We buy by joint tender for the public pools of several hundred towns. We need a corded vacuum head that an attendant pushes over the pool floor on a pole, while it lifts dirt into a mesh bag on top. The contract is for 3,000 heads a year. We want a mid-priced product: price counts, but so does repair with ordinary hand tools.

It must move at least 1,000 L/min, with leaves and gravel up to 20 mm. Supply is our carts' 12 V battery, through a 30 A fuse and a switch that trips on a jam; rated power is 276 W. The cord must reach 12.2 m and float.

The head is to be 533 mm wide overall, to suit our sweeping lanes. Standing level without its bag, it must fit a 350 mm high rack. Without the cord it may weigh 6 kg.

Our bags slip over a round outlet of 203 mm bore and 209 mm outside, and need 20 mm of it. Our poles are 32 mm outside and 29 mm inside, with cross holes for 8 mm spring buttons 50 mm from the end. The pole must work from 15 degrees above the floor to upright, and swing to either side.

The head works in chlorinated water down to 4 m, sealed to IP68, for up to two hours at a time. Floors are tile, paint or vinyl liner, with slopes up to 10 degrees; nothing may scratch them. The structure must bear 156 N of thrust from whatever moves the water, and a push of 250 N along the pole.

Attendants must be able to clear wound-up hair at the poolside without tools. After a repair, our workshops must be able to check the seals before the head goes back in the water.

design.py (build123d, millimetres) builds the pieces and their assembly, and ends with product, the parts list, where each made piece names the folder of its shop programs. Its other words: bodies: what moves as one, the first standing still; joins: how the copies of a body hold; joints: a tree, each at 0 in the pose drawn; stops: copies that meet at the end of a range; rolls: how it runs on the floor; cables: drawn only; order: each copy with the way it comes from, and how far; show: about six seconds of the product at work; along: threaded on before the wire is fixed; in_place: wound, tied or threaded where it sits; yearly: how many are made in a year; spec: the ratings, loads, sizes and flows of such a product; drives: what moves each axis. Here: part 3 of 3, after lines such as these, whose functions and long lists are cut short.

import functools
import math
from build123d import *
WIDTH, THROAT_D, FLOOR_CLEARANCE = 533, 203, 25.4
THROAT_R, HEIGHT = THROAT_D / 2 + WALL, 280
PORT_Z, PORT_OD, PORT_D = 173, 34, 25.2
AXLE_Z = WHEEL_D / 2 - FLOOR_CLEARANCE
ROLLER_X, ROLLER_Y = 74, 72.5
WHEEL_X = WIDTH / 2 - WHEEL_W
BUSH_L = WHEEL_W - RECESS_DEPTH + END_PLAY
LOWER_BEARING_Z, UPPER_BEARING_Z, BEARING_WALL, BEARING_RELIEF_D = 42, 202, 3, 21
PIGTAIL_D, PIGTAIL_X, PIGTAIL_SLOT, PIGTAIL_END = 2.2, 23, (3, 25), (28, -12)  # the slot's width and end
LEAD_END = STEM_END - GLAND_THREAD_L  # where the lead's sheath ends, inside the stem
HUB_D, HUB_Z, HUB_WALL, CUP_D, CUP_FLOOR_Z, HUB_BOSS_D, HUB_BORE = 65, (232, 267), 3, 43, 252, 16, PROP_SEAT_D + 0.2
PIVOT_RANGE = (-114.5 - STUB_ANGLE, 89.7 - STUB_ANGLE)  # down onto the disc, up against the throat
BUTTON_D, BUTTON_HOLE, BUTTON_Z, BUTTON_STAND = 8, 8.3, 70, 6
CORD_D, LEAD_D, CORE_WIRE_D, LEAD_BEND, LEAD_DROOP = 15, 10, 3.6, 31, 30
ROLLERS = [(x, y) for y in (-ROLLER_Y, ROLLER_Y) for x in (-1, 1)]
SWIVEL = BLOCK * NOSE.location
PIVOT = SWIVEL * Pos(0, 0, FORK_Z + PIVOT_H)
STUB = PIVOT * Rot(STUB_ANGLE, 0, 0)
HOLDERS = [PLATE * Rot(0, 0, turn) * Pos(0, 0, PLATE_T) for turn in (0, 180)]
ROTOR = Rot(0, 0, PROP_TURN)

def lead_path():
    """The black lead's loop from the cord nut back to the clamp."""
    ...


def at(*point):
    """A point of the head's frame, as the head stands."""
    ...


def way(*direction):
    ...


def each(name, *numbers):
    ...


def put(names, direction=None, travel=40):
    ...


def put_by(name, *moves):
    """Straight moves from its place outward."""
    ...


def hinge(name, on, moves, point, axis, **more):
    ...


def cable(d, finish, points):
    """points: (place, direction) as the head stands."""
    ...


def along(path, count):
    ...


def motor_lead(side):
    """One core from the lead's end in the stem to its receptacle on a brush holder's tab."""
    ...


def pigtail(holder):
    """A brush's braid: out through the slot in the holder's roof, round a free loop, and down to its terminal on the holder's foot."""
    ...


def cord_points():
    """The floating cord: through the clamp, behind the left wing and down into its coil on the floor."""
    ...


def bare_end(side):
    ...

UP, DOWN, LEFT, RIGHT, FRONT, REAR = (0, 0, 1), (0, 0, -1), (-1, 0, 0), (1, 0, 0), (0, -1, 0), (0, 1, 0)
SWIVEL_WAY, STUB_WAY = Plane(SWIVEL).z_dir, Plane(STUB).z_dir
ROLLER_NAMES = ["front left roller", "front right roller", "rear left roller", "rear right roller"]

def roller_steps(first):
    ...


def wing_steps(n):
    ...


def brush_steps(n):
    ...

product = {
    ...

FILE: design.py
    "bodies": {
        "head": each("Shell half", 1, 2),
        "rotor": ["Shaft-1", "Armature core-1", "Armature winding-1", "Commutator-1", "Bearing inner ring-1", "Upper bearing inner ring-1", "V-ring-1",
                  "Drive pin-1", "Propeller-1", "Propeller nut-1", "Nut insert-1"],
        "left wheel": ["Wheel-1", "Wheel bush-1"],
        "right wheel": ["Wheel-2", "Wheel bush-2"],
        **{name: [f"Roller-{n}"] for n, name in enumerate(ROLLER_NAMES, 1)},
        "yoke": ["Yoke pin-1", "Yoke disc-1", "Yoke fork-1", *each("Thrust washer", 1, 2), "Backing washer-1", *each("Disc spring", 1, 2), "Swivel washer-1", "Swivel nut-1", "Pivot bolt-1", "Pivot nut-1"],
        "pole stub": ["Pole stub-1", *each("Pivot bush", 1, 2), "Button spring-1"],
    },
    "joins": [
        ["Label-1", "Shell half-1", "glue"],
        *([f"Wheel bush-{n}", f"Wheel-{n}", "press"] for n in (1, 2)),
        *([f"Magnet-{n}", "Motor tube-1", "glue"] for n in (1, 2)),
        *([f"Shaft seal-{n}", "Motor head-1", "press"] for n in (1, 2)),
        ["Housing dowel-1", "Motor nose-1", "press"],
        ["Housing dowel-2", "Motor head-1", "press"],
        *([name, "Shaft-1", "press"] for name in ("Bearing inner ring-1", "Upper bearing inner ring-1", "Armature core-1", "Commutator-1", "V-ring-1")),
        ["Armature winding-1", "Armature core-1", "tie"],
        ["Armature winding-1", "Commutator-1", "weld"],  # the coils' ends are fused in the risers
        *([f"Lead receptacle-{n}", f"Brush holder-{n}", "press"] for n in (1, 2)),
        *([f"Block nut-{n}", "Shell half-2", "press"] for n in (1, 2, 3, 4)),
        *([f"Pivot bush-{n}", "Pole stub-1", "press"] for n in (1, 2)),
        ["Propeller nut-1", "Nut insert-1", "overmould"],
        ["Yoke pin-1", "Yoke fork-1", "weld"],  # TIG plug weld
        ["Yoke fork-1", "Yoke disc-1", "weld"],  # TIG fillets along both sides
        ["Button spring-1", "Pole stub-1", "snap"],
        *([f"Spring clip-{n}", f"Roller pin-{n}", "snap"] for n in (1, 2, 3, 4)),
        *([f"Spring clip-{n + 4}", f"Axle-{n}", "snap"] for n in (1, 2)),
    ],
    "joints": [
        hinge("propeller", "head", "rotor", (0, 0, UPPER_BEARING_Z), UP),
        *(hinge(name, "head", name, (x * (WHEEL_X + BUSH_L / 2), 0, AXLE_Z), RIGHT) for name, x in (("left wheel", -1), ("right wheel", 1))),
        *(hinge(name, "head", name, (x * ROLLER_X, y, AXLE_Z), RIGHT) for name, (x, y) in zip(ROLLER_NAMES, ROLLERS)),
        hinge("swivel", "head", "yoke", SWIVEL.position, SWIVEL_WAY, holds_by=["Thrust washer-1", "Yoke block-1"]),
        hinge("pole pivot", "yoke", "pole stub", PIVOT.position, RIGHT, range=list(PIVOT_RANGE), holds_by=["Pivot bush-1", "Yoke fork-1"]),
    ],
    "stops": [{"joint": "pole pivot", "at": end, "between": ["Pole stub-1", stop]} for end, stop in zip(PIVOT_RANGE, ("Yoke disc-1", "Shell half-2"))],
    "rolls": {"along": [0, -1, 0], "wheels": [["left wheel", "Wheel-1"], ["right wheel", "Wheel-2"], [ROLLER_NAMES[2], "Roller-3"], [ROLLER_NAMES[3], "Roller-4"]]},
    # Direct drive, 0.053 N m an ampere through 0.235 ohm of armature and cord. At 1,000 L/min the propeller takes 1.2 N m and 23 A at 1,200 rpm,
    # for about 95 N of thrust in the shell; with the bag nearly blocked, 1.3 N m and 24.5 A. The peak is at 28 A, under the fuse.
    # The bag, which is left out, is the propeller's only guard.
    "drives": [{"joint": "propeller", "by": ["Magnet-1", "Armature core-1"], "rated": 1.3, "peak": 1.5, "speed": 7200, "brake": False}],
    # Supply: one rail, 12 V and 23 A, from the cart's battery through its 30 A fuse and its on/off switch (the stop, which also trips on a jam); all are sold apart.
    # Motor: two 4 mm2 cores run in the 12.2 m floating cord, then in a short black, water-blocked sheath through gland and stem, and plug onto the brush holders' tabs.
    # The cord's polyethylene foam (0.5 g/cm3) lies straight on the cores: 161 g a metre, for 177 g of water.
    # The head has no board, brake, encoder or sensor. It is sold with the cord's far end bare, for the cart's terminals: red to plus.
    "cables": [
        cable(CORD_D, "#173f8a rubber", cord_points()),
        cable(LEAD_D, "black rubber", [(at(LEAD_END, 0, PORT_Z), way(*RIGHT))] + along(lead_path(), 14)),
        *(cable(CORE_WIRE_D, finish, route(side)) for route in (motor_lead, bare_end) for side, finish in ((1, "red plastic"), (-1, "black plastic"))),
        *(cable(PIGTAIL_D, "copper", pigtail(holder)) for holder in HOLDERS),
    ],
    "order": [
        {"group": "brush gear", "steps": [put("Brush plate-1"), *brush_steps(1), *brush_steps(2)]},
        # The armature is wound on its shaft, then varnished, skimmed and balanced before the bearings go on.
        {"group": "armature", "steps": [
            put("Shaft-1"), put("Armature core-1", DOWN, 100), put("Commutator-1", UP, 95), {"put": ["Armature winding-1"], "in_place": "wound"},
            put(["Bearing outer ring-1", "Bearing inner ring-1"], DOWN, 20), put(["Upper bearing outer ring-1", "Upper bearing inner ring-1"], UP, 70)]},
        # In the open, a fitting cone on the shaft spreads the brushes onto the upper bearing and the commutator, which have one diameter.
        {"group": "armature with brushes", "steps": [put("@brush gear"), put("@armature", DOWN, 100), *(put_by(f"Lead receptacle-{n}", Vector(DOWN) * 10, Plane(HOLDERS[n - 1]).x_dir * 30) for n in (1, 2))]},
        # The magnets are bonded on a mandrel that keys in the tube's notch, and magnetised on the same key.
        {"group": "field", "steps": [put("Motor tube-1"), put(each("Magnet", 1, 2), UP, 90), put("Housing O-ring-1", DOWN, 15), put("Housing O-ring-2", UP, 15)]},
        {"group": "nose", "steps": [put("Motor nose-1"), put("Housing dowel-1", UP, 20)]},
        {"group": "propeller nut", "steps": [put("Nut insert-1"), put("Propeller nut-1", UP, 20)]},  # moulded round the insert, not put on
        # The cores are drawn out through the head's mouth, laid in the brush plate's notch and plugged on outside; their slack goes back through the gland as the armature goes in.
        # The valve follows once the lead's sheath is back past its hole.
        # The seals are packed with grease. Stem, valve and through-bolts (2.5 N m) take thread locker, and all bare seats marine jointing compound.
        {"group": "motor", "steps": [
            put("Motor head-1"), put("Shaft seal-1", DOWN, 90), put("Shaft seal-2", DOWN, 90), put("Wave washer-1", DOWN, 80), put("Housing dowel-2", DOWN, 20),
            put("Stem seal-1", RIGHT, 10), put("Stem-1", RIGHT, 35),
            put(["Gland washer-1", "Gland body-1", "Gland grommet-1", "Cord nut-1"], RIGHT, 20),
            put("@armature with brushes", DOWN, 130), put(each("Plate screw", 1, 2), DOWN, 130), put("Valve seal-1", DOWN, 10), put("Pressure valve-1", DOWN, 15),
            put("@field", DOWN, 130), put("@nose", DOWN, 45),
            put(each("Bolt O-ring", 1, 2), UP, 15), put(each("Through-bolt", 1, 2), UP, 185), put("V-ring-1", UP, 45)]},
        {"group": "yoke", "steps": [put("Yoke pin-1"), put("Yoke disc-1", SWIVEL_WAY, 15), put("Yoke fork-1", SWIVEL_WAY, 15), put("Thrust washer-1", -SWIVEL_WAY, 30)]},
        {"group": "stub", "steps": [put("Pole stub-1"), put("Pivot bush-1", LEFT, 20), put("Pivot bush-2", RIGHT, 20), put("Button spring-1", STUB_WAY, 80)]},
        {"group": "pole mount", "steps": [
            put("Yoke block-1"), put("@yoke", SWIVEL_WAY, 40),
            *(put_by(name, -SWIVEL_WAY * 28, Vector(FRONT) * 35) for name in ("Thrust washer-2", "Backing washer-1", *each("Disc spring", 1, 2), "Swivel washer-1", "Swivel nut-1")),
            put("@stub", STUB_WAY), put("Pivot bolt-1", RIGHT, 55), put("Pivot nut-1", LEFT, 15)]},
        {"group": "front half", "steps": [put("Shell half-1"), *roller_steps(1)]},
        put("Shell half-2"), *roller_steps(3), put(each("Block nut", 1, 2, 3, 4), FRONT, 20),
        put("@pole mount", REAR, 20), put(each("Block screw", 2, 3, 4), REAR, 35),
        put("@motor", FRONT, 60), put("Port plug-1", FRONT, 25), put("Slot filler-1", FRONT, 15), put("@front half", FRONT, 60),
        put(each("Throat screw", 1, 2), REAR, 30), put(each("Throat nut", 1, 2), FRONT, 20), put(each("Throat screw", 3, 4), FRONT, 30), put(each("Throat nut", 3, 4), REAR, 20),
        *wing_steps(1), *wing_steps(2),
        {"put": ["Spring guard-1"], "in_place": "threaded"},  # it goes over the lead with the cord nut, and is only bent to its loop here
        put(["Cord clamp-1", "Clamp cushion-1"], REAR, 30), put("Block screw-1", REAR, 35),
        put("Drive pin-1", Plane(ROTOR).x_dir, 30), put("Propeller-1", UP, 55), put("@propeller nut", UP, 30), put("Label-1", FRONT, 10),
    ],
    "show": [
        {"move": {"propeller": 720, "pole pivot": -25}, "seconds": 1, "steady": True},
        {"move": {"propeller": 2160, "roll": 350}, "seconds": 1.6, "steady": True},
        {"move": {"propeller": 2880, "swivel": 40, "pole pivot": 10}, "seconds": 0.8, "steady": True},
        {"move": {"propeller": 3600, "swivel": -40}, "seconds": 1, "steady": True},
        {"move": {"propeller": 4320, "swivel": 0, "pole pivot": 0}, "seconds": 0.8, "steady": True},
        {"move": {"propeller": 5400, "roll": 0}, "seconds": 1.2, "steady": True},
    ],
    "spec": {
        "size": [WIDTH, None, None], "grams": 5000, "volts": 12, "watts": 276, "ip": 68,
        "flows": [{"of": "water", "bar": 0.05, "in": at(100, 0, 5), "out": at(0, -70, HEIGHT - 5), "bore": 30}],  # 1,000 L/min, with leaves and gravel
        "loads": [{"joint": "propeller", "newton_metres": 1.3}, {"on": "Propeller-1", "newtons": 156, "way": way(*DOWN), "at": at(0, 0, CUP_FLOOR_Z)},
                  {"on": "Pole stub-1", "newtons": 250, "way": way(*-STUB_WAY), "at": at((STUB * Pos(0, 0, BUTTON_Z)).position)}],
    },
}
